A brand that sells cameras and travel gear online wants a foldable quadcopter camera drone for hikers and holidaymakers. They carry it in a day bag, open it by hand and film outdoors in dry weather. It has to hold a steady picture in wind and sense obstacles ahead, behind and to the sides. It must also hold its position low over the ground.

Every unit travels by parcel, and a broken drone comes back at the brand's expense. It ships folded, and owners should be able to change a bent propeller with an ordinary screwdriver and the battery without tools. The battery must suit the brand's present 11.1 V charger.

The maker moulds and die-casts small consumer electronics. Its moulds have straight slides only, none slanted. Wires may be soldered by hand.

| Need | Target or limit |
|---|---|
| Yearly volume | 30,000 |
| Shop price; factory cost | 499 dollars; 150 dollars at most |
| Take-off mass | 700 g at most |
| Folded size, with propellers and battery | 260 x 150 x 120 mm at most |
| Battery, nominal | 11.1 V |
| Hover in still air | 0.46 h, at 83 W |
| Full thrust | 3.2 N from each rotor |
| Camera tilt | from straight down to 25° up |
| Camera held level | with the craft banked 30° |
| Camera turn | 20° to each side |
| Data ports | USB-C plug with a grip of 12.35 x 6.5 mm; memory card 15 x 11 x 1 mm |
| Heat | runs on the ground in still air at 35 °C |
| Parcel | survives a 0.8 m drop in its carton |

**Design reasoning**

**What the brief asks of the structure**

1. **Loads.** I budget 550 g, or 5.4 N, so each rotor carries 1.35 N in hover. Full thrust is 4 x 3.2 = 12.8 N, 2.4 times the weight. It puts 3.2 N x 82 mm = 0.26 N m on a front hinge. Hover needs 0.46 h x 83 W = 38.2 Wh.

**Rotors that fit beside the nose**

2. **150 mm propellers on a 240 x 180 mm rotor pattern.** Larger propellers hover on less power, but the tips already pass about 7 mm from the body. At 165 mm they would touch it. A wider stance needs longer arms, and these must still fold along the body.

3. **Folding blades.** Each blade turns on a 4 mm steel bush, and a wave washer keeps it where it is put. Two M2 screws hold a propeller, so the owner can change it.

4. **Direct-drive motors.** The bell is 25 mm across and the stator 20 x 5 mm. Two 3 x 8 x 4 mm ball bearings carry the shaft. I estimate 0.016 N m a rotor in hover. Full thrust then takes 0.016 x 3.2 / 1.35 = 0.038 N m, against 0.025 rated and 0.04 peak. Full thrust is for bursts only, and the 5% left under the peak rests on an estimate, so the torque must be measured.

**Four arms that fold past each other**

5. **Leaning hinges.** Fixed arms would leave the craft 390 mm wide over the propellers. With four upright hinges the folded rear motor would run into the folded front arm, as their heights overlap. So the front hinges lean 6° outward, which lifts the folded front motor 11 mm. The rear hinges lean 10° toward the nose, which drops the rear motor 21 mm. The price is an order: front arms fold first, rear arms open first. The folded rear legs also hang below the belly, so the rear arms are folded with the craft in the hand.

6. **One sprung cartridge for all four hinges.** A spring presses a keyed cam on a fixed one with 52 N. The ramp rises 1.3 mm in 37°, so it holds an arm open with 52 N x 1.3 mm / 0.646 rad = 0.10 N m before friction. The motor's reaction, which tries to fold the arm, is 0.04 N m at most. A screw lock at each arm would hold harder, but a knocked arm could then not give way.

7. **Moulded arms.** Carbon tubes are stiffer but need separate hinge and motor fittings, glued by hand. At 150 dollars and 30,000 a year, glass-filled nylon (PA6-GF30) wins, with hinge, wire channel and motor seat in one moulding. A screwed cover closes each arm and carries its leg.

**A body built round the battery**

8. **Three 3.5 Ah cells in series.** They match the charger and hold 11.1 x 3.5 = 38.9 Wh, just over the need at 550 g, with no landing reserve. The pack slides into a trough from the tail and is held by two latches. Four motors at about 6 A draw 24 A; the pack is laid out for up to 25 A, its cells give 28 A and its fuse is rated 30 A. A blocked rotor could thus overload the cells without blowing the fuse, so the motor controllers are set to stop a blocked rotor and to hold the pack's current to 25 A.

9. **A frame between lid and belly.** The frame is PC-ABS with 1.2 mm walls. Spars 9 mm deep under its deck join the front hinges, and the trough stiffens the rear.

10. **Cooling without a fan.** A finned aluminium plate, 37 x 63 mm, takes the processor's 3 W out through the belly. I estimate a rise of at least 40 K in still air. The processor throttles itself when it gets too hot. At 35 °C the fins still reach 75 °C or more, just where a hand holds the craft to fold it, so the belly has plastic bars under them, one below each fin and 0.5 mm clear of it, with a gap for the flow sensor's view. They add about 3 g and stand 3.4 mm off the ground. These slow the air, and the rise has to be measured with them on, as has the heat of the bars themselves.

**A camera that hangs ahead of the belly**

11. **Gimbal under the nose.** With its mounting plate the gimbal is 43 mm high. Under the belly it would need legs longer by about as much, and the folded craft would pass 120 mm in height.

12. **Three driven axes.** A two-axis gimbal is cheaper but cannot turn the camera. Yaw and roll motors give 4 mN m and pitch 3 mN m, without gears. The camera hangs ahead of the yaw axis, and a 35° bank takes an estimated 3.2 mN m of yaw torque. Lugs stop yaw at 28° and roll at 36°, so a loose camera cannot wind up its wires.

13. **Quiet mounting.** The gimbal hangs on four silicone dampers, tuned to about 60 Hz. The rotors turn at 8,700 / 60 = 145 Hz in hover.

14. **Obstacle cameras.** Two forward cameras sit 54.4 mm apart on one cast bracket, so that they keep their aim to each other. Two more look sideways and two backward. A flow and range sensor looks down.

**Wires through moving joints**

15. Three phase wires and two lamp wires leave each arm; the front arms add an antenna lead. They wrap round the hinge barrel and slide freely. An arch in front and a wave beside the battery take up the slack. Gimbal wires run through hollow shafts.

**Making**

- Injection moulding: shells, arms, covers, brackets, blades, windows, pods, damping plate, feet and port door. Leaning holes in the rear arms, and upright ones in the rear brackets, are drilled afterwards because there are no slanted slides.
- Die casting in aluminium A380: motor bases, bell caps, hubs, yoke, camera housing, heat plate and vision bracket. Bearing seats are machined.
- Metal injection moulding: hinge cams, then hardened.
- Turning: bells, motor shafts, trunnion and lens ring.
- Cold heading: hinge pins and blade bushes.
- Stamping: side grilles and yaw arm.
- Rubber moulding: dampers and sensor mounts.
- Others: hinge springs are coiled, sensor weights sawn, and circuit boards surface mounted.
- Bought: stators, magnet rings, bearings, gimbal motors, camera and sensor modules, cells, connectors and screws.

**Assembly**

1. Build each motor, screw it to its arm, lay in the wires and close the cover.
2. Join arm and bracket with spring, cams and pin; screw the brackets to the frame.
3. Fit the inertial module and motor board; solder the arm wires. Hang the main board under the trough.
4. Slide the gimbal in from the front and pull its dampers through.
5. Fit the nose with its cameras, then the lid.
6. Screw on the heat plate, close the belly and fit the propellers.
7. Solder the cells' tabs, close and weld the pack, slide it in and test fly.

For service, six screws free the belly. The heat plate stays on the frame.

**Check against the brief**

The model doesn't have the lighter pieces or the larger cells that the hover needs, nor the winding and the higher current that full thrust needs on a low pack.

| Target | Verdict |
|---|---|
| 30,000 a year | Not shown: nearly all made parts come from moulds, dies, presses and lathes, but the hand work, with 20 arm wires to solder on each craft, has to be timed |
| Cost 150 dollars | Not costed, which must be done before release; moulded arms and one hinge cartridge serve it |
| Mass 700 g | To be tested: 550 g budgeted, but the pieces may add up to about 620 g |
| Folded size | Met: about 228 x 133 x 106 mm |
| 11.1 V | Met in voltage: 3 x 3.7 V; the charger's plug and current are still to be matched to the pack's blade socket |
| Hover 0.46 h at 83 W | Missed as the pieces add up: 38.9 / 83 = 0.47 h at 550 g with the pack run flat; at 620 g about 0.39 h, a miss. Before release the pieces must lose 620 - 550 = 70 g, plus whatever larger cells with a landing reserve add; if that can't be had, the buyer must be asked to take a shorter hover. |
| 3.2 N a rotor | Missed on a low pack: it takes 8,700 x √(3.2 / 1.35) = 13,400 rpm, and 1,500 KV x 9 V gives 13,500 before any load, so the stators need a winding of higher KV. The shafts alone then take about 4 x 0.038 N m x 1,400 rad/s = 213 W, or 24 A at 9 V; losses and electronics bring that past the pack's 25 A, so the pack and its current limit must be laid out for more. Then to be tested; bursts only, and each rotor may rise about 2 mm as the frame flexes |
| Camera tilt | Met: 102° down, 31° up |
| Level in a 30° bank | Travel is 35°; holding torque to be tested |
| Camera turn | Travel is 25° each way; holding torque in a bank to be tested |
| Ports | The opening, 27 x 7.1 mm, takes plug and card; the sockets are not modelled yet |
| 35 °C on the ground | To be tested; video may be throttled, and a craft that stands too long switches off. If it does so at 35 °C, it needs a larger heat plate or a fan |
| Parcel drop | To be tested; the gimbal has no lock, so the carton must hold the camera |
| Steady picture in wind | Not shown; needs flights in gusts |
| Obstacles, low hold | Sensors face all the sides asked for, and down; their reach is still to be measured |

design.py (build123d, millimetres) builds the pieces and their assembly, and ends with product, the parts list, where each made piece names the folder of its shop programs. Its other words: bodies: what moves as one, the first standing still; joins: how the copies of a body hold; joints: a tree, each at 0 in the pose drawn; stops: copies that meet at the end of a range; followers: pushed along until they touch; springs: their two ends; cables: drawn only; order: each copy with the way it comes from, and how far; show: about six seconds of the product at work; limbs: a latch, tab or flap that bends as part of its piece; yearly: how many are made in a year; spec: the ratings, loads, sizes and flows of such a product; drives: what moves each axis; tools: tool points with their payload; balances: it walks, flies, swims or balances. Part 1 of 4:

FILE: design.py
"""Folding camera quadcopter: four sprung arms, four outrunners with folding blades, a three-axis gimbal and a slide-in pack."""

import functools
import math

from build123d import *


# ---- mouldings and screws
WALL = 1.2
DRAFT, RIB_DRAFT, PIN_DRAFT = 1.0, 0.7, 0.55
CAST_DRAFT, SHUT_DRAFT = 2.5, 3.5  # the second on the edges of openings where cavity and core shut on each other
COVE, RIB_COVE = 0.5, 0.3  # inside corners between walls, and at the roots of ribs and bosses
GATE_ROOM = 0.5  # a gate on a face that fits is sunk so far
GAP = 0.15  # seam between two shells
LEAD_IN, PRESS, BOND = 0.3, 0.06, 0.04  # chamfer where a piece goes in; oversize of a turned press fit; play of a glued seat
BOSS, PILOT, CLEAR, HEAD_ROOM = 3.8, 1.35, 2.0, 3.6  # for thread-forming screws 1.7
BIG_BOSS, BIG_PILOT, BIG_CLEAR = 4.8, 1.8, 2.5  # for thread-forming screws 2.2

# ---- skeleton
ROTOR_X, ROTOR_Y = 120, 90
FRONT_SEAT, REAR_SEAT = 46, 38  # motor seats above the floor
FRONT_ARM, FRONT_SWEEP, FRONT_LEAN, FRONT_FOLD = 82, 20, 6, 108
REAR_ARM, REAR_SWEEP, REAR_FOLD = 79, 27, 122  # folded, it lies on its own stop, along the body and just outside the folded front leg
REAR_LEAN, REAR_OFFSET = 10, 6  # the rear hinge leans toward the nose, which drops its motor under the front arm, and stands ahead of its arm's middle
LEAN_DRAFT = REAR_LEAN + DRAFT  # on pockets that lie askew to their mould's pull by that lean
FRONT_HINGE_Z, REAR_HINGE_Z = 0.5, -11.5  # underside of the barrel, from the motor seat
GIMBAL_Y, GIMBAL_Z = -122, 41  # where pitch meets roll
YAW_BACK = 14.5  # yaw axis behind the pitch axis

# ---- body
DECK, HALF, TAIL = 43, 30.3, 68  # seam of frame and belly: its height, half width and rear end
TAIL_CORNER = 3.2
SEAM_Z, SEAM_SLOPE = 60.6, 3.8  # seam of lid and frame: height at y = 0, fall toward the tail
EAVE, FACET_TOP = 1.2, 14  # above that seam
# down the right side: y, x of the eave, z of the flank's lower edge, z where the trunk begins, x and y of the facet at FACET_TOP
SIDE = [(-114, 36.1, 62.3, 61, 24, -114), (-100, 37.4, 61.5, 60, 26, -100), (-70, 39.4, 55, 53.5, 28, -70), (-36, 40.6, 59.5, 58, 27.5, -38),
        (-25, 31.8, 58.5, 55, 24, -30), (0, 31.5, 54, 49, 24, -2), (18, 31.7, 50.5, 46.5, 23.5, 15), (30, 33.4, 48, 45, 23, 27),
        (49, 39, 46.5, 44.6, 22.5, 44), (59, 44, 47, 44.6, 22, 51), (68.5, 35, 47, 44.6, 18, 54)]
CROWN = [(-120, 76.3), (-85, 77.8), (-50, 75.8), (-10, 71.8), (35, 66.6), (80, 60.2)]  # y and z along the lid's middle
CROWN_R, CROWN_BLEND = 350, 3  # across the lid; round its edge
NOSE_SEAM = [(-100, 40), (-100, 68.6), (-111, 75.6), (-111, 85)]  # y, z
NOSE_FRONT = -124
# half sections of the nose at each y: middle, brow, pod, crease, eave, flank, chin
NOSE = {-99: [(0, 77.6), (15.5, 77.2), (20, 77), (30.4, 76.2), (37.5, 68.5), (37.1, 61.4), (31, 60)],
        -111: [(0, 77), (15.5, 76.6), (20, 76.4), (30, 75.7), (36.4, 69.3), (36, 62.7), (31, 61.2)],
        NOSE_FRONT: [(0, 73.3), (15.5, 73.1), (19, 74.9), (29.6, 74.9), (34.4, 70.4), (34.4, 65.5), (30.5, 62.5)]}
POCKET_RIM = [(16.4, 69.8), (16.8, 72), (19.4, 74), (29.2, 74), (33.5, 70), (33.5, 65.9), (30.2, 63.4), (21.8, 63.4)]
POCKET_FLOOR = [(22.9, 67.5), (22.9, 71), (24.9, 73), (29, 73), (31.6, 70.4), (31.6, 66.6), (29.4, 64.5), (25.2, 64.5)]
POCKET_DEPTH = 3
VISION_X, VISION_Z, VISION_LENS = 27.2, 68.7, 7.4
STRIP_TOP, STRIP_LEAN, STRIP_HIGH, STRIP_HALF = 70.2, 20, 8.2, (15, 21)
KEEL = [(-100, 22.5), (14, 6), (56, 6), (68, 12)]  # y and z along the belly's underside
KEEL_R = 3.5
CHEEK_FRONT, CHEEK_TOP_FRONT, CHEEK_SEAM = -100, -95, -72
BAY_HALF, BAY_BACK, CEILING = 27, -87.8, 63.5
NOTCH_Y, NOTCH_TOP = (-70.5, -40), 62  # in the shoulder, for the front arm's root
GRILLE = [(-69, 28.5), (-22, 22), (-22, 31), (-64, 37.5)]  # y, z
GRILLE_T, GRILLE_SEAT, GRILLE_HOLE, GRILLE_PITCH = 0.4, 0.15, 1.1, 1.9
CHEEK_SCREW, CHEEK_DIMPLE = (-83.5, 29), (-68.4, 37.4)  # y, z
FLANK_SEAMS = SIDE[7:9]  # upright joint lines ahead of each window
FLANK_WINDOW, EAR_WINDOW = (31.5, 47, 52.6, 4.6), (51, 57.6, 51.8, 5.6)  # from y, to y, z, height

# ---- inside the body
TROUGH_HALF, TROUGH_FRONT, TROUGH_FLOOR = 22, -15.3, 21.2
LID_SCREWS = [(33.8, -84, 58.8), (34.8, -36.8, 60), (33, 43.5, 47.4)]  # x, y, z under the head
LID_PAD = 2.4
BELLY_SCREWS = [(23, -74.2, 28), (22.5, -31, 26), (13, 61.6, 14.5)]  # x, y, z where tower meets boss
FRONT_BRACKET_SCREWS, TONGUE_SCREW = [(25.2, -68), (25.2, -53)], (14.6, -60.5)  # up through the foot, and through its tongue
REAR_BRACKET_SCREWS, WING_SCREW = [(26.2, 49.8), (26.2, 60.6)], (26, 60.6)  # down through the deck; up through the wing
BRACKET_FOOT = 3.6
SPARS, SPAR_DEPTH, SPAR_LINK = (-72.6, -48.4), 9, (9.4, 4.5)  # under the deck, from front hinge to front hinge: y; x and depth of their links
WING, REAR_SPARS = (28.2, 64.4), [(57.4, 9.6), (63.8, 14.8)]  # the trough's floor runs out to this x, up to this y, on ribs: y and lowest z
WING_PAD = TROUGH_FLOOR - 2.2  # under the head of the wing's screw, whose tip stays inside its boss, clear of the wires
MOTOR_BOARD = (21, -80, -18, 48.4, 1.2)  # half width, from y, to y, underside, thickness
MOTOR_BOARD_SCREWS = [(17.8, -76.5), (17.8, -21.5)]
MAIN_BOARD = (27, -17, 56, 14, 1.0)
HEAT_SCREWS = [(20.9, 19.5), (20.9, 50.5)]  # hang the heat plate and the main board under the trough, so that the belly comes off bare
MAIN_BOARD_SCREWS = [(20.9, -13)]
HEAT_PLATE, HEAT_OUTLET = (18.7, -10, 53), 3  # half width, from y, to y; the belly is open so far behind it
HEAT_TIPS, HEAT_FLANGE, HEAT_BASE, HEAT_TOP = 5.5, 9.2, 10, 11.3  # z of the fins' tips, under the screws' heads, of the fins' roots and of its top
HEAT_FINS, HEAT_FIN = 9, 1.8
HEAT_PITCH = (2 * HEAT_PLATE[0] - 0.2 - HEAT_FIN) / (HEAT_FINS - 1)
GUARD_Z, GUARD_BAR, GUARD_TIES = (3.4, 5), 1.5, (28, 42)  # the belly's bars under the fins: z of their faces, width, y of two ties; two more frame the flow sensor's view
EXHAUST = ((22, 25), 25, 45)  # slots beside the heat plate: x, from y, to y
PROCESSOR_Y, PROCESSOR, PROCESSOR_H = 35, 14, 1.6
FLOW_Y, FLOW_X, FLOW_LENS, FLOW_BODY = 9, 5, 5, (9.5, 4)
PORT = (-11, 16, 13.1, 20.2)  # in the left wall: from y, to y, from z, to z; takes the largest USB Type-C grip, 12.35 x 6.5
TETHER, TETHER_D, DOOR_T = (-19.5, sum(PORT[2:]) / 2), 2.2, 0.8  # y and z of the stud on the door's strap
USB_Y, CARD_X, CARD_Y = -4.3, -18.8, 8.6  # the card's end just clears the belly's wall
IMU_Y, IMU_PITCH, IMU_WEIGHT = -60.5, 13, (12, 4)
GNSS_Y, GNSS_PITCH, GNSS_Z = 3, 26, 60
COMPASS, COMPASS_Y = (4.4, 8, 1.4), -108
MOUNT_H, MOUNT_D, MOUNT_NECK, MOUNT_WAIST, MODULE_T = 6, 4, 2, 1.5, 1.0
IMU_Z = DECK - MOUNT_H - MODULE_T
DAMPERS = [(17, -110.5), (17, -91.5)]
DAMPER_H, DAMPER_D, DAMPER_NECK, DAMPER_WAIST = 4.9, 5, 2.6, 3.2
VISION_BACK, VISION_BRACKET_T, VISION_FOOT_T, VISION_FOOT_DRAFT = -117.3, 1.5, 1.7, 1.2
VISION_SCREW, VISION_FOOT = (11.5, 69.4), (26.5, -98, 68)
REAR_VISION, SMALL_LENS = (30.6, 52), 4.4
SLOT_HALF, SLOT_END, HORN = 9, -92.5, (23.5, -114)
LINER_BACK = BAY_BACK - 0.5
DECK_WINDOWS = [(-13, 13, -85, -80), (-13, 13, -44, -23), (23.8, 28.4, -26, -8), (23.8, 28.4, 28, 42)]  # from x, to x, from y, to y
WIRE_WINDOW = (-63, -55, 48, 56)  # behind a front hinge: from y, to y, from z, to z
TROUGH_WINDOWS = [(-8, 20), (26, 54)]  # from y, to y

# ---- battery
PACK_HALF, PACK_Y, PACK_Z, PACK_WALL = 22.2, (-15.5, 81), (21.4, 55.4), 1.0
PACK_LEAD = (4, 1.6)  # the ramp under its nose: length, height
CELL = (40, 80, 8)
CELL_Y, CELL_FLOOR = 38.2, PACK_Z[0] + PACK_WALL
CELL_FRONT, CELL_TOP = CELL_Y - CELL[1] / 2, CELL_FLOOR + 3 * CELL[2]
TAB_X, TAB_SLOT = 9, (6.6, 1.0)  # every cell has its two tabs here; the middle cell lies upside down, which puts the three in series
TAB_LEVELS = [(k + 0.5) * CELL[2] for k in range(3)]
END_PAD, CELL_PAD, CELL_PAD_X = (10, 22, 1.4), (5, 70), 17
TAB_BOARD = (20.3, 0, 25, CELL_FRONT - END_PAD[2], 1.0)  # half width, from and to above the floor, y of its back, thickness
TAB_FACE = TAB_BOARD[3] - TAB_BOARD[4]
PACK_LEAD_D, PACK_LEADS, TAP_X, TAP_Y = 2.2, (16.3, TAB_FACE - 1.2), 3, 20  # the two main leads: x, y; the leads of the taps between the cells
THERMISTOR_Y, THERMISTOR_HOLES = 38, (1.2, 46)
PACK_BOARD = (20.9, -14.1, 79.6, 49, 0.8)
PACK_BOARD_POSTS = [(18.4, y) for y in (-11.5, 8, 25, 42, 59, 77)]
LATCH_Y, LATCH_Z, LATCH_T, LATCH_GAP, LATCH_BARB, LATCH_TRAVEL = (48, 75), (48.4, 54.4), 2.2, 2.3, 1.2, 5.2
LATCH_NOTCH = PACK_HALF + LATCH_GAP + LATCH_T + 0.05
BUTTON_Y, CHARGE_LAMPS = 74.5, (-14, -9, 9, 14)
CONTACT_HALF, CONTACT_H, BLADES, BLADE_PITCH, BLADE_PIN = 12, 4.4, 6, 3.6, 1.5
CONTACTS = [(k - (BLADES - 1) / 2) * BLADE_PITCH for k in range(BLADES)]
PLUG_PINS, SOCKET_PINS = ([(x, PACK_Y[0] + y) for x in CONTACTS] for y in (-5, 4))

# ---- hinge cartridge, from the underside of the barrel
BARREL_R, BARREL_H, BARREL_TOP = 6.2, 10, 1.0
LUG_T, LUG_GAP = 3.5, 0.3
PIN_D, PIN_HEAD, PIN_HEAD_H, PIN_THREAD, PIN_SEAT = 3, 5.4, 1.0, 2.5, 12.3
PIN_KEY, PIN_SOCKET, PIN_PITCH = 1.5, 1.2, 0.45
PIN_NECK, PIN_RELIEF = PIN_THREAD - 0.65 * PIN_PITCH, (2.55, 0.5)  # the rolled thread ends a pitch under the shoulder; the cam's counterbore clears that neck
CAM_D, CAM_T, KEY_W, KEY_R = 7.6, 1.2, 2, 4.7
LOBE_H, LOBE_TOP, LOBE_RAMP, LOBE_R = 1.3, 32, 37, (2, 3.7)  # height, top and ramp in degrees, radii; the ramp pulls an arm open from 26 degrees
CAM_OPEN = 58  # turn of the cams from the middle of their travel, arm open
CAM_DROP = LOBE_H * (CAM_OPEN - LOBE_TOP) / LOBE_RAMP
FIXED_CAM_D, FIXED_CAM_FLOOR, FLANGE_T, FLANGE_PILOT = 9.4, -1.4, 1.0, 7.5
EAR, EAR_W, FRONT_EAR_ANGLE, REAR_EAR_ANGLE = 11.5, 4.8, 136, 30
SPRING_D, SPRING_WIRE, SPRING_COILS, SPRING_FREE = 6.6, 1.1, 2.5, 9  # presses with 52 N, and so holds an arm open with 0.17 N m
SLIDING_CAM_Z = FIXED_CAM_FLOOR + 2 * LOBE_H - CAM_DROP
SPRING_FITTED = BARREL_H - BARREL_TOP - SLIDING_CAM_Z - CAM_T
SHELF_Z = (-6.2, -2.6)
WEB = (-11.7, -8.2)  # the front bracket's web, from the hinge toward the body
STUB_Y, STUB_WINDOW = (47.2, 63.2), (-18.2, -12.1, 2.4, 7.6)
STUB_WAY = (WALL, 7.9)  # floor and ceiling of the wires' way, along the hinge's axis
STUB_RELIEF = (-2.4, 1.7, 7.4, 1.5)  # the stop face is cut back beside the wires: to x, from z, to z, to y
STUB_TOOTH, ROOF_DRAFT = (-5.6, -4.7, -2.4), 2  # on the stub's roof, for the folded arm: to x, from y, to y
LUG_FLAT, LUG_SPREAD = 5.6, 20  # a rear lug: the length of its flat front; degrees by which its back spreads toward the arm

# ---- arms, from the middle of the motor seat, x outward
CUP_R, CUP_SEAM, CUP_FLOOR = 13.2, -4, (-4.5, -3)
# rows: x, half width, z of the seam, z of the top or bottom
FRONT_UPPER = [(-71, 6.25, 1.4, 9.4), (-63, 6.6, 0.6, 8.6), (-21, 6.1, -3.3, 2.5), (-14.5, 6.3, -4, 0.5), (-11.5, 7.4, -4, 0.1), (-8, 9.2, -4, -0.2)]
FRONT_LOWER = [(-70.9, 6.25, 1.39, -1.2), (-66, 6.47, 0.9, -7), (-63, 6.6, 0.6, -7.3), (-21, 6.1, -3.3, -9.6), (-14.5, 6.3, -4, -10.4), (-11.5, 7.4, -4, -10.7), (-8, 9.2, -4, -11)]
REAR_UPPER = [(-72.5, 6.5, -13, 2.4), (-21, 6.1, -8.8, 1.8)]
REAR_LOWER = [(-72.5, 6.5, -13, -15.3), (-21, 6.1, -8.8, -11)]
REAR_NECK_UPPER = [(-21.5, 5.9, -4, 1.3), (-14.5, 6.3, -4, 0.5), (-11.5, 7.4, -4, 0.1), (-8, 9.2, -4, -0.2)]
REAR_NECK_LOWER = [(-21, 5.9, -4, -10.8), (-14.5, 6.3, -4, -10.8), (-11.5, 7.4, -4, -10.8), (-8, 9.2, -4, -10.8)]
FRONT_CUP, REAR_CUP = (-13, -3.4, 9.3), (-11.7, 0, 12.6)  # bottom of the cup: z, x of its middle, radius
# leg rows: z, inner x, outer x, half width, outer corner radius; at the top, the flare
FRONT_LEG = [(-4.2, -3.6, 12.4, 6.5, 4.5, 3.6), (-44.2, -2.8, 7, 4.6, 2.5)]
REAR_LEG = [(-4.2, -3.8, 9.4, 6, 3.5, 0), (-36.2, -2.4, 5.2, 3.9, 2.2)]
FRONT_INSERT = (-19, -39, 3.6, 2.3)  # top z, bottom z, half widths
INSERT_BACK, ANTENNA_Z = -WALL - 0.1, -25  # antenna and rear lamp lie on an insert's back, clear of the gate below them
REAR_INSERT = (-15.6, -25.6, 3.3, 2.5)  # starts under the arm's root, which its slide must pass
FOOT_H, FOOT_STEM, LEG_BLEND = 1.8, 3, 2
FRONT_SEAMS, ROOT_SEAM = (-63, -21), -70.2
FRONT_ARM_SCREWS, REAR_ARM_SCREWS, COVER_PAD = (-58, -18.6), (-42, -17), 2.8
WIRE_EXIT = (2.6, 9.4, 2, BARREL_R + 2, -1, 8.3)  # in the back of a front arm's root, from its hinge: x, y and z
ARM_WINDOW = (-27, 7.6, 4.4)  # x of its middle, length, height
LAMP_BOARD, LAMP_CORNER, REAR_LAMP_Z = (9, 4.6, 0.8), 0.5, -19.2

# ---- motor, from the seat
BELL_D, BELL_TOP_D, BELL_Z = 25, 23, (1, 8.6, 9.4, 12.6)
BELL_BORE, CAP_SEAT, MAGNET_Z = 22.8, 21.6, (2.2, 7.6)  # the bell's wall is the magnets' back iron
CAP_D, CAP_Z, CAP_HUB, CAP_SPOKES = 22.4, (10.4, 13.8, 14.4), 7.2, 6
CAP_WEB, CAP_NOSE = (11.2, 12.7), (2.1, 0.5)
STATOR_D, STATOR_Z, TEETH, POLES, AIR_GAP = 20, (2.4, 7.4), 12, 14, 0.25
STATOR_TOOTH, MAGNET_SPACE = 1.7, 1.6  # across a tooth; between two magnets
TUBE_D, TUBE_TOP, SPIGOT_END, COLLAR = 10, 8.6, -4, (5.85, 5.7)
BASE_T, BASE_CIRCLE, LOBE_W = 2.5, 16, 4.6
SHAFT_D, SHAFT_Z = 3, (-3.6, 21)
BEARING_D, BEARING_W, BEARING_Z, BEARING_LAND = 8, 4, (-2, 4.6), 6.8  # size 693
BEARING_SEAT, BONDED_SEAT = BEARING_D - 0.01, BEARING_D + 0.02  # N7; reamed for retaining compound
SHIM_T, CLIP_T, CLIP_GROOVE = 0.5, 0.4, 2.8

# ---- propeller, from the motor seat
PIVOT_R, HUB_W = 6, 7.4
HUB_Z, HUB_BOSS = (14.9, 16.7, 20, 22.5), (4.1, 13.2)  # lower plate, upper plate; the bosses under the lower one: across, down to z
BUSH_D, BUSH_BORE, BUSH_SPIGOT, BUSH_COLLAR, BUSH_NECK = 4, 2.2, 0.5, (6.8, 0.3), (3.2, 1.2)  # a blade's pivot
WAVE_D, WAVE_T, WAVE_GAP = (4.2, 6.8), 0.07, 0.4  # the washer under a blade
WAVE_Z, BUSH_TOP = HUB_Z[1] + BUSH_COLLAR[1], HUB_Z[2] + BUSH_NECK[1]
ROOT_R = 3.4
AEROFOIL = [(0, 0), (0.05, 0.15), (0.16, 0.75), (0.34, 1), (0.56, 0.85), (0.78, 0.47), (1, 0)]  # from the nose to the tail, and the share of the thickness over BLADE_WALL
BLADE_EDGE = 0.3  # the land on the mould's parting, at nose and trailing edge
BLADE_WALL, BLADE_TAIL = 0.85, 1.1  # the thinnest wall that fills, and the length in which it tapers to the trailing edge
BLADE_FOLD = (-110, 124)  # toward the trailing and the leading edge
# blade sections: radius, y and z of the leading edge, y and z of the trailing edge, thickness, camber
BLADE = [(8.5, 3, 18.6, -3, 18.6, 2.3, 0), (11.5, 3.4, 18.9, -4.4, 18.1, 2.3, 0.1), (14.5, 4.6, 19.7, -9.5, 16.1, 2, 0.5), (18, 6, 20.6, -13, 15, 1.8, 0.8),
         (23, 7.4, 21.6, -13.4, 14.9, 1.6, 0.9), (29, 7.2, 21.7, -13.2, 15.2, 1.5, 0.9), (38, 5.9, 21, -12.6, 15.5, 1.4, 0.8), (48, 4.5, 20.2, -11.9, 15.9, 1.3, 0.7),
         (58, 3.1, 19.4, -11.1, 16.3, 1.2, 0.5), (66, 2, 18.8, -10.4, 16.7, 1.1, 0.4), (71, 1.2, 18.4, -9, 17, 1, 0.3), (74.8, 0.4, 18, -4, 17.5, 0.9, 0.1)]
ROTOR_POSE = {"front right": 228, "front left": 322, "rear right": 305, "rear left": 226}  # where the first blade points

# ---- gimbal, from the meeting of pitch and roll, y rearward
CAMERA_HALF, CAMERA_FRONT, CAMERA_SPLIT, CAMERA_CORNER = 11.7, -13, 4.5, 4.2
CAMERA_SCREWS = [(7.5, 7.5), (-7.5, -7.5)]  # x, z
CAMERA_ROOM = [(2.4, 10), (9, 3), (9, -6), (5.6, -10), (-2.4, -10), (-9, -3), (-9, 6), (-5.6, 10)]
RING_D, RING_H, RING_SPIGOT, RING_DEPTH, GLASS_D = 19.2, 5, 13.5, 1.8, 11
GLASS_T, GLASS_SAG, GLASS_INDEX, GLASS_SEAT = 1.0, 0.9, 1.52, RING_H - 2
CAMERA_DIMPLE = (-7.5, 0)  # y, z
MODULE_BACK, MODULE_PEGS, PEG_D, PEG_H, CAMERA_PAD = 3.6, [(0, 5.3), (0, -5.3)], 1.8, 2.6, (10, 7)
TRUNNION_D, TRUNNION_NOSE, TRUNNION_BORE = 5, 4.5, 3
PITCH_BEARING, PITCH_FLANGE = (TRUNNION_D, BEARING_D, 2.5), (9.2, 0.6)  # size MF85
YOKE_HALF, YOKE_INSIDE, YOKE_TOP, YOKE_BOTTOM, YOKE_BACK, YOKE_T = 14.6, 12.9, 16, -13.5, 15.6, 2
POD_D, POD_BOSS, POD_END, POD_BOSS_END, POD_SCREW_X = 19.4, 15.6, (24.4, 20.8), (19, 16.3), 17  # right, left
POD_RUN = (19.45, 18.5)  # where the wires cross each pod
PITCH_BEARING_X = POD_BOSS_END[1] + PITCH_FLANGE[1] - PITCH_BEARING[2]
PITCH_MOTOR_D, PITCH_MOTOR_X, PITCH_MOTOR_FLANGE = 12, (12.6, 19.6), 13
YAW_RANGE, ROLL_RANGE, PITCH_RANGE = 25, 35, (-102, 31)  # the camera meets the yoke two degrees beyond each end of its pitch
YAW_STOP, ROLL_STOP = 28, 36  # where the lugs end the travel
YAW_LUG, ROLL_LUG = (3, 17), (2.9, 12)  # across its root; z of its tip, or its radius
GIMBAL_MOTOR_D, GIMBAL_MOTOR_H, GIMBAL_MOTOR_BORE, GIMBAL_BOLTS = 14, 6.5, 3, 4.4
YAW_ARM_T, YAW_ARM_BEND, YAW_ARM_HALF, YAW_ARM_TOP = 1.2, 2, 7.6, 22.1
YAW_EYE, ROLL_EYE = (YAW_ARM_HALF, YAW_BACK - 5, 3.5), (YAW_ARM_HALF, -YAW_ARM_HALF, 7.5)  # the arm's ends: x, y or z, corner radius
FLEX_WAY, YAW_ARM_WAY = 11.3, 12  # where the flexes pass the yoke's cheeks and the yaw arm
LINING_D, LINING_LONG = 4, 2  # the silicone sleeve in each of these holes
YAW_Y, YAW_ARM_Y = GIMBAL_Y + YAW_BACK, YOKE_BACK + GIMBAL_MOTOR_H  # the yaw axis, and the face that carries the roll motor
PLATE_Z = GIMBAL_Z + YAW_ARM_TOP + GIMBAL_MOTOR_H  # underside of the damping plate
GIMBAL_BOARD = (16, -87, -65, 71.8, 0.8)
GIMBAL_BOARD_SCREWS = [(13, -76)]

# ---- cables and their sockets
PHASE, CORE, COAX, FLEX, FINE, LANES = 1.1, 0.5, 0.8, 0.2, 0.25, 0.45  # across; a flat cable, or fine wires laid flat, by the thickness
LANE, GALLERY = 3.9, 26.2  # the wires' lane behind an arm's bosses, and the one beside the battery
PHASE_LEVELS = (-7.4, -6.2, -5)  # as they leave the cup
FRONT_PADS, REAR_PADS = (-63, -59, -55), (-27.5, -31.5, -35.5)  # y of the phase pads on the motor board
FRONT_LAMP_PADS, REAR_LAMP_PADS = (-50.5, -48.5), (-41.5, -39.5)
PAD_X, POWER_HOLES, MOTOR_FLEX, ARCH = 18.6, (5, -24.4), (0, -27), 63
LAMP_PADS = (3.4, -3.4)  # minus, plus
MAIN_POWER, ANTENNA_SOCKET = (0, -13), (11.6, -7)
CAMERA_SOCKET, COMPASS_SOCKET = (-13, PROCESSOR_Y), (24, -6)
FRONT_FLEXES = (15.2, 7.3, -13.8)  # under the main board, in reach once the belly is off: x of the forward cameras' sockets, x of the motor and gimbal boards', y
SIDE_FLEXES = (24, 12, 30, 38)  # x; y of the receiver's socket, the rearward and the sideways cameras'
GIMBAL_FLEXES = (7, -6.4, 0, -84)  # on the gimbal board: x of the pitch motor's, the gyro's and the roll motor's socket; y
YAW_FLEX, MAIN_FLEX = (3.6, -84), (-3.2, -80)  # under it

MOTOR_BOARD_TOP, MAIN_BOARD_TOP, GIMBAL_BOARD_TOP, PACK_BOARD_TOP = (size[3] + size[4] for size in (MOTOR_BOARD, MAIN_BOARD, GIMBAL_BOARD, PACK_BOARD))

CUT = Mode.SUBTRACT
LOW = (Align.CENTER, Align.CENTER, Align.MIN)
ACROSS = Plane.YZ  # outlines in y and z, heights along x
AHEAD = Plane.XZ  # outlines in x and z, heights along -y
SEAM_PLANE = Plane((0, 0, SEAM_Z), x_dir=(1, 0, 0), z_dir=(0, math.sin(math.radians(SEAM_SLOPE)), math.cos(math.radians(SEAM_SLOPE))))

# the right arms and their hinges; the left ones are their mirror images
FRONT_PLACE = Location((ROTOR_X, -ROTOR_Y, FRONT_SEAT), (0, 0, -FRONT_SWEEP))
REAR_PLACE = Location((ROTOR_X, ROTOR_Y, REAR_SEAT), (0, 0, REAR_SWEEP))
FRONT_HINGE_ON_ARM = Location((-FRONT_ARM, 0, FRONT_HINGE_Z), (0, FRONT_LEAN, 0))
FRONT_HINGE = FRONT_PLACE * FRONT_HINGE_ON_ARM * Rot(0, 0, FRONT_SWEEP)  # x square to the body
KNUCKLE = Plane(Rot(REAR_LEAN, 0, 0))  # square to the rear hinge's axis, in its bracket
REAR_STUB_ON_ARM = Location((-REAR_ARM, -REAR_OFFSET, REAR_HINGE_Z), (0, 0, -REAR_SWEEP))  # upright, x square to the body
REAR_HINGE_ON_ARM = REAR_STUB_ON_ARM * KNUCKLE.location * Rot(0, 0, REAR_SWEEP)  # x along the arm
REAR_STUB, REAR_HINGE = REAR_PLACE * REAR_STUB_ON_ARM, REAR_PLACE * REAR_HINGE_ON_ARM
STUB_BACK = HALF - WALL - 0.25 - REAR_HINGE.position.X
FRONT_KEY_ANGLE, REAR_KEY_ANGLE = FRONT_EAR_ANGLE - CAM_OPEN, REAR_EAR_ANGLE - CAM_OPEN


def tan(degrees):
    return math.tan(math.radians(degrees))


def polar(radius, degrees):
    return radius * math.cos(math.radians(degrees)), radius * math.sin(math.radians(degrees))


def between(rows, x, column=1):
    """A column of a table, on the straight line between the rows on each side of x."""
    a, b = next(((a, b) for a, b in zip(rows, rows[1:]) if (a[0] - x) * (b[0] - x) <= 0), rows[:2] if abs(x - rows[0][0]) < abs(x - rows[-1][0]) else rows[-2:])
    return a[column] + (b[column] - a[column]) * (x - a[0]) / (b[0] - a[0])


def both(places):
    """Each place, and its mirror image on the other side."""
    return [(side * p[0], *p[1:]) for p in places for side in (1, -1)]


def whole(half):
    """A symmetric outline from its right half."""
    return [*half, *((-p[0], *p[1:]) for p in half[::-1] if p[0])]


def rectangle(x0, x1, y0, y1):
    return [(x0, y0), (x1, y0), (x1, y1), (x0, y1)]


def square(pitch, y):
    return both([(pitch / 2, y - pitch / 2), (pitch / 2, y + pitch / 2)])


def inset(points, by):
    """A closed outline moved inward; outward if by is negative."""
    area = sum(a[0] * b[1] - b[0] * a[1] for a, b in zip(points, [*points[1:], points[0]]))
    moved = []
    for a, p, b in zip([points[-1], *points], points, [*points[1:], points[0]]):
        u, v = Vector(p[0] - a[0], p[1] - a[1]).normalized(), Vector(b[0] - p[0], b[1] - p[1]).normalized()
        step = Vector(-u.Y - v.Y, u.X + v.X) * (math.copysign(1, area) * by / (1 + u.dot(v)))
        moved.append((p[0] + step.X, p[1] + step.Y))
    return moved


def outline(points, radius=0.0, plane=Plane.XY):
    """A closed outline on a plane. Its corners are rounded by radius, or by a point's third number."""
    at, corners = [plane.from_local_coords(p[:2]) for p in points], []
    for a, p, b, given in zip([at[-1], *at], at, [*at[1:], at[0]], points):
        r, u, v = given[2] if len(given) > 2 else radius, (a - p).normalized(), (b - p).normalized()
        half = math.radians(u.get_angle(v)) / 2
        corners.append((p + u * (r / math.tan(half)), p + (u + v).normalized() * (r / math.sin(half) - r), p + v * (r / math.tan(half))) if r else (p,))
    edges = []
    for corner, following in zip(corners, [*corners[1:], corners[0]]):
        edges += [Edge.make_three_point_arc(*corner)] if len(corner) > 1 else []
        edges += [Edge.make_line(corner[-1], following[0])] if (corner[-1] - following[0]).length > 1e-6 else []
    return Wire(edges)


def prism(points, z0, z1, radius=0.0, plane=Plane.XY, draft=DRAFT, mode=Mode.ADD, twin=False, end_radius=0.0):
    """Extrudes an outline from z0 to z1 in the part being built, narrowing by its draft. twin: also on the other side of x = 0."""
    way = plane.z_dir * math.copysign(1, z1 - z0)
    solid = extrude(Face(outline(points, radius, plane.offset(z0))), abs(z1 - z0), way, taper=draft, mode=Mode.PRIVATE)
    if end_radius:
        solid = solid.solid().fillet(end_radius, solid.faces().sort_by(Axis((0, 0, 0), way))[-1].edges())
    add([solid, solid.mirror(Plane.YZ)] if twin else solid, mode=mode)


def block(x0, x1, y0, y1, z0, z1, **how):
    prism(rectangle(x0, x1, y0, y1), z0, z1, **how)


def posts(places, d, z0, z1, plane=Plane.XY, draft=RIB_DRAFT, mode=Mode.ADD):
    """Round bosses or cored holes in the part being built, d across at z0 and narrowing toward z1."""
    with Locations(*[plane.location * Location((p[0], p[1], z0), (0 if z1 > z0 else 180, 0, 0)) for p in places]):
        if draft:
            Cone(d / 2, d / 2 - abs(z1 - z0) * tan(draft), abs(z1 - z0), align=LOW, mode=mode)
        else:
            Cylinder(d / 2, abs(z1 - z0), align=LOW, mode=mode)


def holes(places, d, z0, z1, plane=Plane.XY, draft=0.0):
    posts(places, d, z0, z1, plane, draft, CUT)


def turned(profile, mode=Mode.ADD):
    """Revolves a profile of radii and heights about Z in the part being built."""
    revolve(Face(outline(profile, plane=Plane.XZ)), Axis.Z, mode=mode)


def level_edges(builder, z, half, y0, y1):
    """The edges at one height whose middles lie within a half width and between two y."""
    return builder.edges().filter_by(lambda e: all(abs((e @ k).Z - z) < 1e-3 for k in (0, 0.5, 1)) and abs(e.center().X) < half and y0 < e.center().Y < y1)


def left_hand(piece):
    with BuildPart() as other:
        add(piece.mirror(Plane.XZ))
    return other.part


# ---------------------------------------------------------------- the skin


def seam_z(y):
    return SEAM_Z - y * tan(SEAM_SLOPE)


def belly_x(z):
    """Half width of the belly at a height."""
    return HALF - (DECK - z) * tan(DRAFT)


def plan_ring(plan, heights, wall):
    """One level of the body, round its whole plan: the right side's stations moved in by wall, and their mirror images."""
    right = [Vector(x, y, z) for (x, y), z in zip(inset(whole(plan), wall), heights)]
    right[0] = Vector(right[0].X, plan[0][1] - bool(wall), right[0].Z)  # the front is open

    def side(p):
        curve = lambda a, b: Edge.make_spline(p[a:b], parameters=[float(row[0]) for row in SIDE[a:b]])
        return [curve(0, 4), Edge.make_line(p[3], p[4]), curve(4, 8), *(Edge.make_line(a, b) for a, b in zip(p[7:], p[8:]))]

    left = [Vector(-p.X, p.Y, p.Z) for p in right]
    return Wire([Edge.make_line(left[0], right[0]), *side(right), Edge.make_line(right[-1], left[-1]), *side(left)[::-1]])


def sloped_ring(plan, above, wall):
    """A level that lies parallel to the lid's seam."""
    moved = inset(whole(plan), wall)
    return plan_ring(plan, [seam_z(plan[0][1] - bool(wall)) + above, *(seam_z(y) + above for _, y in moved[1:len(plan)])], wall)


EAVE_PLAN = [(x, y) for y, x, *_ in SIDE]
TRUNK_PLAN = [*((HALF, row[0]) for row in SIDE[:-2]), (HALF, TAIL - TAIL_CORNER), (HALF - TAIL_CORNER, TAIL)]


@functools.cache
def frame_body(wall=0.0):
    """Trunk, shoulders and ears from the deck up to the lid; with wall, the room inside."""
    tuck = [(x + (row[3] - DECK) * tan(DRAFT), y + 0.05 * (y > 60)) for (x, y), row in zip(TRUNK_PLAN, SIDE)]
    flank = [(x - 0.4, y - 0.3 * (y > 60)) for x, y in EAVE_PLAN]
    return Solid.make_loft([plan_ring(TRUNK_PLAN, [DECK + wall] * len(SIDE), wall), plan_ring(tuck, [row[3] + wall for row in SIDE], wall),
                            plan_ring(flank, [row[2] + wall for row in SIDE], wall), sloped_ring(EAVE_PLAN, float(bool(wall)), wall)], ruled=True)


@functools.cache
def lid_body(wall=0.0):
    """The arched lid with its shoulder facets; with wall, the room under it."""
    top = [row[4:] for row in SIDE]
    facets = Solid.make_loft([sloped_ring(EAVE_PLAN, -1 if wall else GAP, wall), sloped_ring(EAVE_PLAN, EAVE - 0.55 * wall, wall), sloped_ring(top, FACET_TOP - 0.55 * wall, wall)], ruled=True)
    half = 50
    drop = CROWN_R - math.sqrt(CROWN_R**2 - half**2)
    arch = lambda y, z: Wire([Edge.make_three_point_arc((-half, y, z - drop), (0, y, z), (half, y, z - drop)),
                              *Wire.make_polygon([(half, y, z - drop), (half, y, DECK), (-half, y, DECK), (-half, y, z - drop)], close=False).edges()])
    body = (facets & Solid.make_loft([arch(y, z - wall) for y, z in CROWN])).solid()
    crown = body.faces().filter_by(GeomType.PLANE, reverse=True).sort_by(SortBy.AREA)[-1]
    return body.fillet(CROWN_BLEND - wall, [e for e in crown.edges() if e.center().Y > SIDE[0][0] + 1])


def nose_side(ahead):
    """All that lies ahead of the nose's seam, or behind it, with half the gap."""
    far, shift = (-150, GAP / 2) if ahead else (-80, -GAP / 2)
    points = [*((y + shift, z) for y, z in NOSE_SEAM), (far, NOSE_SEAM[-1][1]), (far, NOSE_SEAM[0][1])]
    return Solid.extrude(Face(outline(points, plane=ACROSS.offset(-60))), (120, 0, 0))


@functools.cache
def nose_body(wall=0.0):
    """The faceted nose before its pockets; with wall, the room inside."""
    rings = []
    for y, half in NOSE.items():
        front = y == NOSE_FRONT
        rings.append(outline(inset(whole(half), wall - 0.25 * wall * front), 0 if wall else 1.0, AHEAD.offset(-y - wall if front else -y - bool(wall) * (y > -100))))
    return Solid.make_loft(rings, ruled=True)


STRIP_PLANE = Plane((0, NOSE_FRONT, STRIP_TOP), x_dir=(1, 0, 0), z_dir=(0, -math.cos(math.radians(STRIP_LEAN)), -math.sin(math.radians(STRIP_LEAN))))


def strip_outline(grown=0.0, more=0.0):
    """The dark strip between the pods, seen from ahead."""
    top, bottom = STRIP_HALF
    spread = (bottom - top) / STRIP_HIGH
    return inset(whole([(top, STRIP_TOP), (bottom + more * spread, STRIP_TOP - STRIP_HIGH - more)]), -grown)


def strip_room(depth, grown=0.0, more=3.0):
    """The wedge that is taken from under the brow, down to depth behind the strip's face."""
    with BuildPart() as room:
        prism(strip_outline(grown, more), -NOSE_FRONT + 1, -NOSE_FRONT - 12, plane=AHEAD, draft=0)
        split(bisect_by=STRIP_PLANE.offset(-depth), keep=Keep.TOP)
    return room.part


@functools.cache
def belly_body(side=0.0, floor=0.0, front=CHEEK_FRONT, above=0.0):
    """The belly, with its keel rising to the nose; with walls, a room inside it."""
    corner = max(TAIL_CORNER, 2 * side)
    plan = inset(whole([(HALF, front - side), (HALF, TAIL - corner), (HALF - corner, TAIL)]), side - above * tan(DRAFT))
    keel = [(-110, between(KEEL, -110)), *KEEL[1:-1], (TAIL + 4, between(KEEL, TAIL + 4))]
    with BuildPart() as body:
        prism(plan, DECK + above, 0)
        prism([*((y, z + floor) for y, z in keel), (TAIL + 4, 60), (-110, 60)], -40, 40, plane=ACROSS, draft=0, mode=Mode.INTERSECT)
        sides = [e for e in body.edges() if e.bounding_box().max.Z < DECK - 10 and e.center().Y > front + 1 and (abs(e.center().X) > 20 or e.center().Y > TAIL - 4)]
        fillet(sides, KEEL_R - floor)
    return body.part


def beam(rows, wall=0.0, bevel=1.8, past=(0.0, 0.0)):
    """Half an arm, from its seam to its top or bottom, with bevelled corners; with wall, the channel in it, which runs past its ends."""
    rings = []
    for k, (x, half, seam, far) in enumerate(rows):
        way = math.copysign(1, far - seam)
        a, b = rows[max(k - 1, 0)], rows[min(k + 1, len(rows) - 1)]
        x += past[1] * (k == len(rows) - 1) - past[0] * (k == 0)
        far = between(rows, x, 3) - way * wall * math.hypot(1, (b[3] - a[3]) / (b[0] - a[0]))
        seam = between(rows, x, 2) - way * 1.5 * bool(wall)
        lean, corner = abs(far - seam) * tan(DRAFT), bevel - 0.5 * wall
        side = [(half - wall, seam, 0), (half - wall - lean, far - way * corner, 0.8 * corner), (half - wall - lean - corner, far, 0.8 * corner)]
        rings.append(outline(whole(side), plane=ACROSS.offset(x)))
    return Solid.make_loft(rings, ruled=True)


def leg(rows, wall=0.0):
    """A tapered leg that flares into its cup; with wall, the room in it."""
    (*top, flare), foot = rows
    rings = []
    for up in (1, 0.85, 0.65, 0.4, 0) if flare else (1, 0):
        (z, x0, x1, half, r), more = (b + (a - b) * up for a, b in zip(top, foot)), flare * up**3 - wall
        side = [(x0 + wall, half + more, 1.8 + more), (x1 - wall, half + more, r + more + 0.15 * (more + wall))]
        rings.append(outline([*((x, -y, corner) for x, y, corner in side), *side[::-1]], plane=Plane.XY.offset(z + 1.25 * wall)))
    solid = Solid.make_loft(rings, ruled=not flare)
    return solid if wall else solid.fillet(0.9, solid.edges().group_by(Axis.Z)[0])


def cup(bottom, wall=0.0):
    """The bowl under a motor; with wall, the room in it."""
    z, x, radius = bottom
    past = bool(wall) / (CUP_SEAM - z - wall)
    rim = Wire.make_circle(CUP_R - wall + past * (CUP_R - radius), Plane((-past * x, 0, CUP_SEAM + bool(wall))))
    solid = Solid.make_loft([rim, Wire.make_circle(radius - wall, Plane((x, 0, z + wall)))], ruled=True)
    return solid.fillet(2 - wall, solid.edges().group_by(Axis.Z)[0])


def chord_curve(points):
    """Through the stations of an aerofoil, which crowd at its nose."""
    return Edge.make_spline(points, parameters=[math.sqrt(s) for s, _ in AEROFOIL])


def blade_section(row, hand, mid_only=False):
    """A cambered aerofoil with a round nose and a thin trailing edge, about its pivot. hand: 1 turns anticlockwise, -1 clockwise."""
    r, lead_y, lead_z, trail_y, trail_z, thick, camber = row
    lead, trail = (Vector(r - PIVOT_R, hand * y, z) for y, z in ((lead_y, lead_z), (trail_y, trail_z)))
    chord = trail - lead
    wall = BLADE_WALL * chord.length / abs(chord.Y)
    stations = [*((s * (1 - BLADE_TAIL / chord.length), wall + (thick - wall) * share if s else BLADE_EDGE) for s, share in AEROFOIL), (1, BLADE_EDGE)]
    arc = lambda k: [lead + chord * s + Vector(0, 0, 4 * camber * s * (1 - s) + k * high / 2) for s, high in stations]
    if mid_only:
        return arc(0)
    upper, lower = arc(1), arc(-1)
    return Wire([chord_curve(upper[:-1]), *Wire.make_polygon([*upper[-2:], *lower[:-3:-1]], close=False).edges(), chord_curve(lower[:-1]), Edge.make_line(lower[0], upper[0])])


def camera_section(half, corner, y):
    return outline(whole([(half - corner, half), (half, half - corner), (half, corner - half), (half - corner, -half)]), 1.2, AHEAD.offset(-y))


@functools.cache
def camera_body():
    """The camera: an eight-sided box in front, a drum about the pitch axis behind."""
    with BuildPart() as body:
        rows = [(CAMERA_HALF - 1.3, CAMERA_CORNER - 0.4, CAMERA_FRONT), (CAMERA_HALF - 0.3, CAMERA_CORNER, CAMERA_FRONT + 2.5), (CAMERA_HALF, CAMERA_CORNER, 0), (CAMERA_HALF - 0.4, CAMERA_CORNER, CAMERA_HALF + 1)]
        loft([Face(camera_section(*row)) for row in rows], ruled=True)
        with BuildSketch(ACROSS):
            with Locations((0, 0)):
                Rectangle(2 * CAMERA_HALF, 4 * CAMERA_HALF, align=(Align.MAX, Align.CENTER))
            Circle(CAMERA_HALF + 0.1)
        extrude(amount=2 * CAMERA_HALF, both=True, mode=Mode.INTERSECT)
    return body.part

def pod_body(end, wall=0.0):
    """A pod of the yoke, round at its foot; the right one is squared off toward its end."""
    rows = [(YOKE_HALF + 0.1, POD_D, POD_D, POD_D / 2 - 0.4), (end - 5, POD_D - 0.5, POD_D - 0.3, POD_D / 2 - 1), (end, 12.5, 16.5, 4.5)] if end == POD_END[0] else \
           [(YOKE_HALF + 0.1, POD_D, POD_D, POD_D / 2 - 0.2), (end - 1.2, POD_D - 0.4, POD_D - 0.4, POD_D / 2 - 0.4), (end, POD_D - 2.8, POD_D - 2.8, POD_D / 2 - 1.6)]
    return Solid.make_loft([outline(rectangle(-w / 2, w / 2, -h / 2, h / 2), r, Plane.XY.offset(x)) for x, w, h, r in rows], ruled=True)


# ---------------------------------------------------------------- body


def flank_plane(window):
    """The upright plane through the ends of a window in the right flank, facing outward."""
    y0, y1, z, _ = window
    a, b = (Vector(between(SIDE[6:10], y) - 0.2, y, z) for y in (y0, y1))
    return Plane((a + b) / 2, x_dir=b - a, z_dir=(b - a).cross(Vector(0, 0, 1)))


def window_outline(window, less=0.0):
    y0, y1, z, high = window
    return rectangle(y0 + less, y1 - less, z - high / 2 + less, z + high / 2 - less)


def make_lid():
    with BuildPart() as ribs:
        for x, y, z in LID_SCREWS:
            posts(both([(x, y)]), BOSS, z + LID_PAD, CROWN[1][1], draft=-RIB_DRAFT)
        posts(square(GNSS_PITCH, GNSS_Y), BOSS, GNSS_Z + MODULE_T, CROWN[1][1], draft=-RIB_DRAFT)  # satellite receiver
        block(13.4, 14.6, 22, TAIL - 6, PACK_Z[1] + 0.2, CROWN[1][1], draft=-RIB_DRAFT, twin=True)  # rails that hold the pack down
        prism([(TAIL - 10, PACK_Z[1]), (TAIL - 5, PACK_Z[1] + 2.2), (TAIL - 5, PACK_Z[1])], -16, 16, plane=ACROSS, draft=0, mode=CUT)  # their lead-in
        for y in (-63, -24):
            block(-HALF - 8, HALF + 8, y - WALL / 2, y + WALL / 2, between(CROWN, y) - 4, CROWN[1][1], draft=-RIB_DRAFT)
        for x, y, z in LID_SCREWS:
            holes(both([(x, y)]), PILOT, z + LID_PAD, z + LID_PAD + 6)
        holes(square(GNSS_PITCH, GNSS_Y), PILOT, GNSS_Z, GNSS_Z + 7)
        add(lid_room(WALL / 2), mode=Mode.INTERSECT)
    with BuildPart() as lid:
        add(lid_body())
        add(lid_body(WALL), mode=CUT)
        add(ribs.part)
        fillet([e for e in lid.edges(Select.NEW) if all(abs(e.center().Y - y) > BOSS or abs(e.center().X) < x - BOSS for x, y, _ in LID_SCREWS)], RIB_COVE)
        add(nose_side(True), mode=CUT)
    return lid.part


@functools.cache
def lid_room(wall):
    """What lies under the lid, down to the deck."""
    with BuildPart() as room:
        add(lid_body(wall))
        extrude(room.faces().filter_by(GeomType.PLANE).sort_by(SortBy.AREA)[-1], 25, (0, 0, -1))
    return room.part


def frame_keel():
    """What hangs under the deck: the battery's trough, still solid, and the spars that carry the arms' bending across the body."""
    inner, outer, floor = HALF - WALL, TROUGH_HALF + WALL, TROUGH_FLOOR - WALL
    with BuildPart() as keel:
        prism(whole([(inner + 0.4, SPARS[0] - 2), (inner + 0.4, TAIL - TAIL_CORNER), (outer + 2, TAIL - 1)]), DECK, DECK + WALL / 2, draft=0)
        block(-outer, outer, TROUGH_FRONT - WALL, TAIL - WALL - 1.2, floor, DECK, draft=-RIB_DRAFT)
        fillet(level_edges(keel, DECK, outer + 1, TROUGH_FRONT - 2, TAIL - 2), COVE)
        with BuildPart():
            for y in SPARS:
                block(0.4 - inner, inner - 0.4, y - WALL / 2, y + WALL / 2, DECK, DECK - SPAR_DEPTH, draft=RIB_DRAFT)
            block(SPAR_LINK[0] - WALL / 2, SPAR_LINK[0] + WALL / 2, *SPARS, DECK, DECK - SPAR_LINK[1], draft=RIB_DRAFT, twin=True)
        fillet(level_edges(keel, DECK, inner, SPARS[0] - 1, SPARS[1] + 1), RIB_COVE)
        for y, z in REAR_SPARS:
            block(-WING[0], WING[0], y - 0.65, y + 0.65, floor, z, draft=RIB_DRAFT)
            fillet(level_edges(keel, floor, 1, y - 1, y + 1), RIB_COVE)
        block(TROUGH_HALF + 0.5, WING[0], REAR_SPARS[0][0] - 0.7, WING[1] + 0.1, floor, TROUGH_FLOOR, draft=0, twin=True)
        block(outer + 0.4, WING[0] - 0.1, REAR_SPARS[0][0], REAR_SPARS[1][0], floor, WING_PAD, twin=True)
        prism([(WING[0] + 1, TROUGH_FLOOR - 4), (WING[0] - 9, 9), (WING[0] + 1, 9)], -REAR_SPARS[0][0] + 1, -WING[1] - 1, plane=AHEAD, draft=0, mode=CUT, twin=True)
    return keel.part


def make_frame():
    inner, pad = HALF - WALL, HEAD_ROOM / 2 + 1.1
    with BuildPart() as room:  # the walls of each notch stand in it
        add(frame_body(WALL))
        fillet(room.faces().sort_by(Axis.Z)[0].edges(), COVE)
        block(inner + 0.5, 50, NOTCH_Y[0] - WALL - 0.1, NOTCH_Y[1] + WALL + 0.1, 50, NOTCH_TOP + WALL, radius=WALL + COVE, draft=RIB_DRAFT, end_radius=WALL + RIB_COVE, mode=CUT, twin=True)
        fillet(room.edges(Select.NEW), RIB_COVE)
    with BuildPart() as shoulders:  # the pads of the lid's screws
        for x, y, z in LID_SCREWS:
            block(x - pad, 50, y - pad, y + pad, z + LID_PAD, z - 8, radius=pad - 0.2, draft=-RIB_DRAFT, twin=True)
        add(frame_body(WALL / 2), mode=Mode.INTERSECT)
    with BuildPart() as frame:
        add(frame_body())
        add(room.part, mode=CUT)
        add(shoulders.part)
        add(nose_side(True), mode=CUT)
        block(HALF + 0.35, 50, *NOTCH_Y, 50, NOTCH_TOP, radius=COVE + 0.2, end_radius=RIB_COVE, mode=CUT, twin=True)

        # the gimbal bay: cheeks, bulkhead and a ceiling that runs forward as two horns
        block(-HALF + 0.2, HALF - 0.2, CHEEK_TOP_FRONT - 1, BAY_BACK + WALL + 0.4, DECK + WALL / 2, CEILING + WALL)
        prism([(-110, DECK - 1), (CHEEK_TOP_FRONT, DECK - 1), (CHEEK_TOP_FRONT - 0.4, CEILING + 2), (-110, CEILING + 2)], -HALF - 1, HALF + 1, plane=ACROSS, draft=0, mode=CUT)
        prism(whole([(HORN[0], HORN[1], 3), (HORN[0], -101.5, 1), (inner + 0.3, -101.5, 1), (inner + 0.3, CHEEK_TOP_FRONT + 2, 0)]), CEILING, CEILING + WALL, draft=0)
        block(-BAY_HALF, BAY_HALF, NOSE_FRONT, BAY_BACK, DECK - 1, CEILING, radius=0.8, mode=CUT, end_radius=0.4)
        block(-SLOT_HALF, SLOT_HALF, -130, SLOT_END, CEILING - 1, CEILING + 2, radius=5, draft=0, mode=CUT)
        block(HORN[0] - 1.3, HORN[0] - 0.2, HORN[1] + 4, BAY_BACK, CEILING + WALL, CEILING + 3.6, twin=True)
        posts(both([VISION_FOOT]), BOSS + 0.2, CEILING + WALL / 2, VISION_FOOT[2])
        holes(both([VISION_FOOT]), PILOT, CEILING - 1, VISION_FOOT[2])
        holes(both(DAMPERS), DAMPER_NECK, CEILING - 1, CEILING + 2)

        # the battery's trough, open to the tail
        outer, spread = TROUGH_HALF + WALL, (65 - TROUGH_FLOOR) * tan(RIB_DRAFT)
        add(frame_keel())
        block(-TROUGH_HALF - spread, TROUGH_HALF + spread, TROUGH_FRONT - spread, TAIL + 4, 65, TROUGH_FLOOR, radius=WALL, draft=RIB_DRAFT, mode=CUT, end_radius=COVE)
        block(TROUGH_HALF - 1, LATCH_NOTCH, TAIL - 4, TAIL + 2, LATCH_Z[0] - 0.4, 65, draft=-RIB_DRAFT, mode=CUT, twin=True)
        for y0, y1 in TROUGH_WINDOWS:
            block(-16, 16, y0, y1, TROUGH_FLOOR - 2, TROUGH_FLOOR + 1, radius=3, draft=0, mode=CUT)
            block(y0, y1, TROUGH_FLOOR + 4, DECK - 4, -outer - 1, outer + 1, radius=3, plane=ACROSS, draft=0, mode=CUT)

        # bosses and seats
        posts(both(MOTOR_BOARD_SCREWS), BOSS + 0.4, DECK + WALL, MOTOR_BOARD[3], draft=1.5)
        posts(both(FRONT_BRACKET_SCREWS), BIG_BOSS + 0.2, DECK + WALL, DECK + 5, draft=1.5)
        posts(both([TONGUE_SCREW]), BOSS + 0.2, DECK + WALL, DECK + 3.6, draft=1.5)
        for x, y, z in BELLY_SCREWS:
            top = DECK if y < TROUGH_FRONT else TROUGH_FLOOR - WALL
            posts(both([(x, y)]), BOSS, z, top, draft=-DRAFT)
            holes(both([(x, y)]), PILOT + 0.05, z, min(z + 6, top), draft=PIN_DRAFT)
            if top == DECK:
                holes(both([(x, y)]), CLEAR, DECK + WALL, z + 7, draft=DRAFT)
        posts(both([*HEAT_SCREWS, *MAIN_BOARD_SCREWS]), BOSS - 0.1, MAIN_BOARD_TOP, TROUGH_FLOOR - WALL, draft=-1.5)
        roots = [e for z in (TROUGH_FLOOR - WALL, DECK, DECK + WALL, CEILING + WALL) for e in level_edges(frame, z, HALF, HORN[1], TAIL) if e.is_closed and e.radius > BOSS / 2 - 0.1]
        fillet([*roots, *level_edges(frame, DECK + WALL, 1, BAY_BACK, BAY_BACK + 2), *level_edges(frame, CEILING + WALL, HORN[0] - 1, -101, -97).filter_by(Axis.Y)], RIB_COVE)
        holes(both([*HEAT_SCREWS, *MAIN_BOARD_SCREWS]), PILOT, MAIN_BOARD_TOP, TROUGH_FLOOR - WALL)
        for x, y, z in LID_SCREWS:
            holes(both([(x, y)]), HEAD_ROOM, z + WALL, z - 6, draft=-RIB_DRAFT)
            holes(both([(x, y)]), CLEAR, z, z + LID_PAD)
        holes(both(MOTOR_BOARD_SCREWS), PILOT, DECK, MOTOR_BOARD[3])
        holes(square(IMU_PITCH, IMU_Y), MOUNT_NECK, DECK, DECK + WALL)
        holes(both(FRONT_BRACKET_SCREWS), BIG_PILOT - 0.05, DECK, DECK + 5, draft=-PIN_DRAFT)
        holes(both([TONGUE_SCREW]), PILOT, DECK, DECK + 3.6)
        holes(both(REAR_BRACKET_SCREWS), BIG_CLEAR, DECK, DECK + WALL)
        holes(both([WING_SCREW]), BIG_CLEAR, WING_PAD, TROUGH_FLOOR)

        # ways for air and cables through the deck and the side walls
        for window in DECK_WINDOWS:
            block(*window, DECK - 1, DECK + WALL + 0.05, radius=1.5, draft=0, mode=CUT, twin=window[0] > 0)
        block(*WIRE_WINDOW, HALF + 2, inner - 1, radius=1.5, plane=ACROSS, mode=CUT, twin=True)

        # windows in the rear flanks, and the rearward cameras
        for window in (FLANK_WINDOW, EAR_WINDOW):
            x = between(SIDE[6:10], window[1])
            prism(window_outline(window), x + 1, between(SIDE[6:10], window[0]) - 2.5, 0.8, ACROSS, 0, CUT, True)
        for y, x, low, *_ in FLANK_SEAMS:
            prism([(x - 0.75, low - 0.4), (x - 0.35, seam_z(y) + 0.1), (x + 1, seam_z(y) + 0.1), (x + 1, low - 0.4)], 0.6 - y, 0.2 - y, plane=AHEAD, draft=0, mode=CUT, twin=True)
        holes(both([REAR_VISION]), SMALL_LENS + 0.1, -TAIL - 2, -TAIL + 2, AHEAD)
    return frame.part


def flank_pane(window):
    """A tinted pane for either side, about the middle of its opening."""
    plane = flank_plane(window)
    with BuildPart() as pane:
        prism(window_outline(window, 0.03), plane.origin.X - 8, plane.origin.X + 8, 0.8, ACROSS, 0)
        split(bisect_by=plane.offset(-0.15), keep=Keep.BOTTOM)
        split(bisect_by=plane.offset(-1.35), keep=Keep.TOP)
    with BuildPart() as centred:
        add(pane.part.moved(Location(-plane.origin)))
    return centred.part


def make_flank_window():
    return flank_pane(FLANK_WINDOW)


def make_ear_window():
    return flank_pane(EAR_WINDOW)


NOSE_OPENING = whole([(HORN[0] + 0.5, -118.6, 3), (BAY_HALF + 3.6, -106, 0), (BAY_HALF + 3.8, -90, 0)])  # underneath, for the gimbal


def make_nose():
    floor = NOSE_FRONT + POCKET_DEPTH
    with BuildPart() as room:
        add(nose_body(WALL))
        add(strip_room(2 * WALL, WALL), mode=CUT)
        prism(inset(POCKET_RIM, -1.6), -NOSE_FRONT, -floor - WALL, plane=AHEAD, draft=4, mode=CUT, twin=True)
        posts(both([VISION_SCREW]), BOSS + 0.2, -NOSE_FRONT, -VISION_BACK, AHEAD, mode=CUT)  # for the vision bracket
    with BuildPart() as nose:
        add(nose_body())
        add(room.part, mode=CUT)
        add(strip_room(WALL), mode=CUT)
        for side in (1, -1):
            loft([Face(outline([(side * x, z) for x, z in points], radius, AHEAD.offset(-y))) for points, radius, y in ((POCKET_RIM, 0.9, NOSE_FRONT), (POCKET_FLOOR, 1.5, floor))], ruled=True, mode=CUT)
        holes(both([(VISION_X, VISION_Z)]), VISION_LENS + 0.1, -floor + 0.01, -floor - 2, AHEAD)
        holes(both([VISION_SCREW]), PILOT, -VISION_BACK, -VISION_BACK + 4.1, AHEAD)
        prism(NOSE_OPENING, 55, CEILING + 0.4, draft=0, mode=CUT)
        eave = [(half[4][0] - 0.2, y) for y, half in NOSE.items()]  # the lid's seam runs on to each pod
        prism([*eave, (40, NOSE_FRONT), (40, eave[0][1])], NOSE_SEAM[1][1] - 0.5, NOSE_SEAM[1][1] - 0.1, draft=0, mode=CUT, twin=True)
        add(nose_side(False), mode=CUT)
    return nose.part


def make_nose_strip():
    with BuildPart() as strip:
        prism(strip_outline(-0.08, -0.6), -NOSE_FRONT + 1, -NOSE_FRONT - 12, plane=AHEAD, draft=0)
        split(bisect_by=STRIP_PLANE.offset(-WALL), keep=Keep.TOP)
        split(bisect_by=STRIP_PLANE.offset(-0.1), keep=Keep.BOTTOM)
    return strip.part


@functools.cache
def vision_bracket_casting():
    x, y, z = VISION_FOOT
    back = VISION_BACK + VISION_BRACKET_T
    with BuildPart() as casting:
        prism(whole([(VISION_X + 4, 65.4), (VISION_X + 4, 70.5), (VISION_X + 1.2, 73), (16, 73), (14, 72)]), -back, -VISION_BACK, 0.6, AHEAD, CAST_DRAFT)
        block(x - 2.6, x + 2.6, z + 0.08, z + VISION_FOOT_T - 0.08, -y - 2.8, 0.5 - back, radius=0.3, plane=AHEAD, draft=-VISION_FOOT_DRAFT, twin=True)
    return casting.part


def make_vision_bracket():
    """Keeps the two forward cameras in line, and ties the nose to the frame."""
    with BuildPart() as bracket:
        add(vision_bracket_casting())
        holes(both([VISION_SCREW]), CLEAR, -VISION_BACK - VISION_BRACKET_T, -VISION_BACK, AHEAD)
        holes(both([VISION_FOOT]), CLEAR, VISION_FOOT[2] - 1, VISION_FOOT[2] + 3)
    return bracket.part


BELLY_SIDE = Plane((HALF, 0, DECK), x_dir=(0, 1, 0), z_dir=(math.cos(math.radians(DRAFT)), 0, -math.sin(math.radians(DRAFT))))  # the right wall; outlines in y and z - DECK
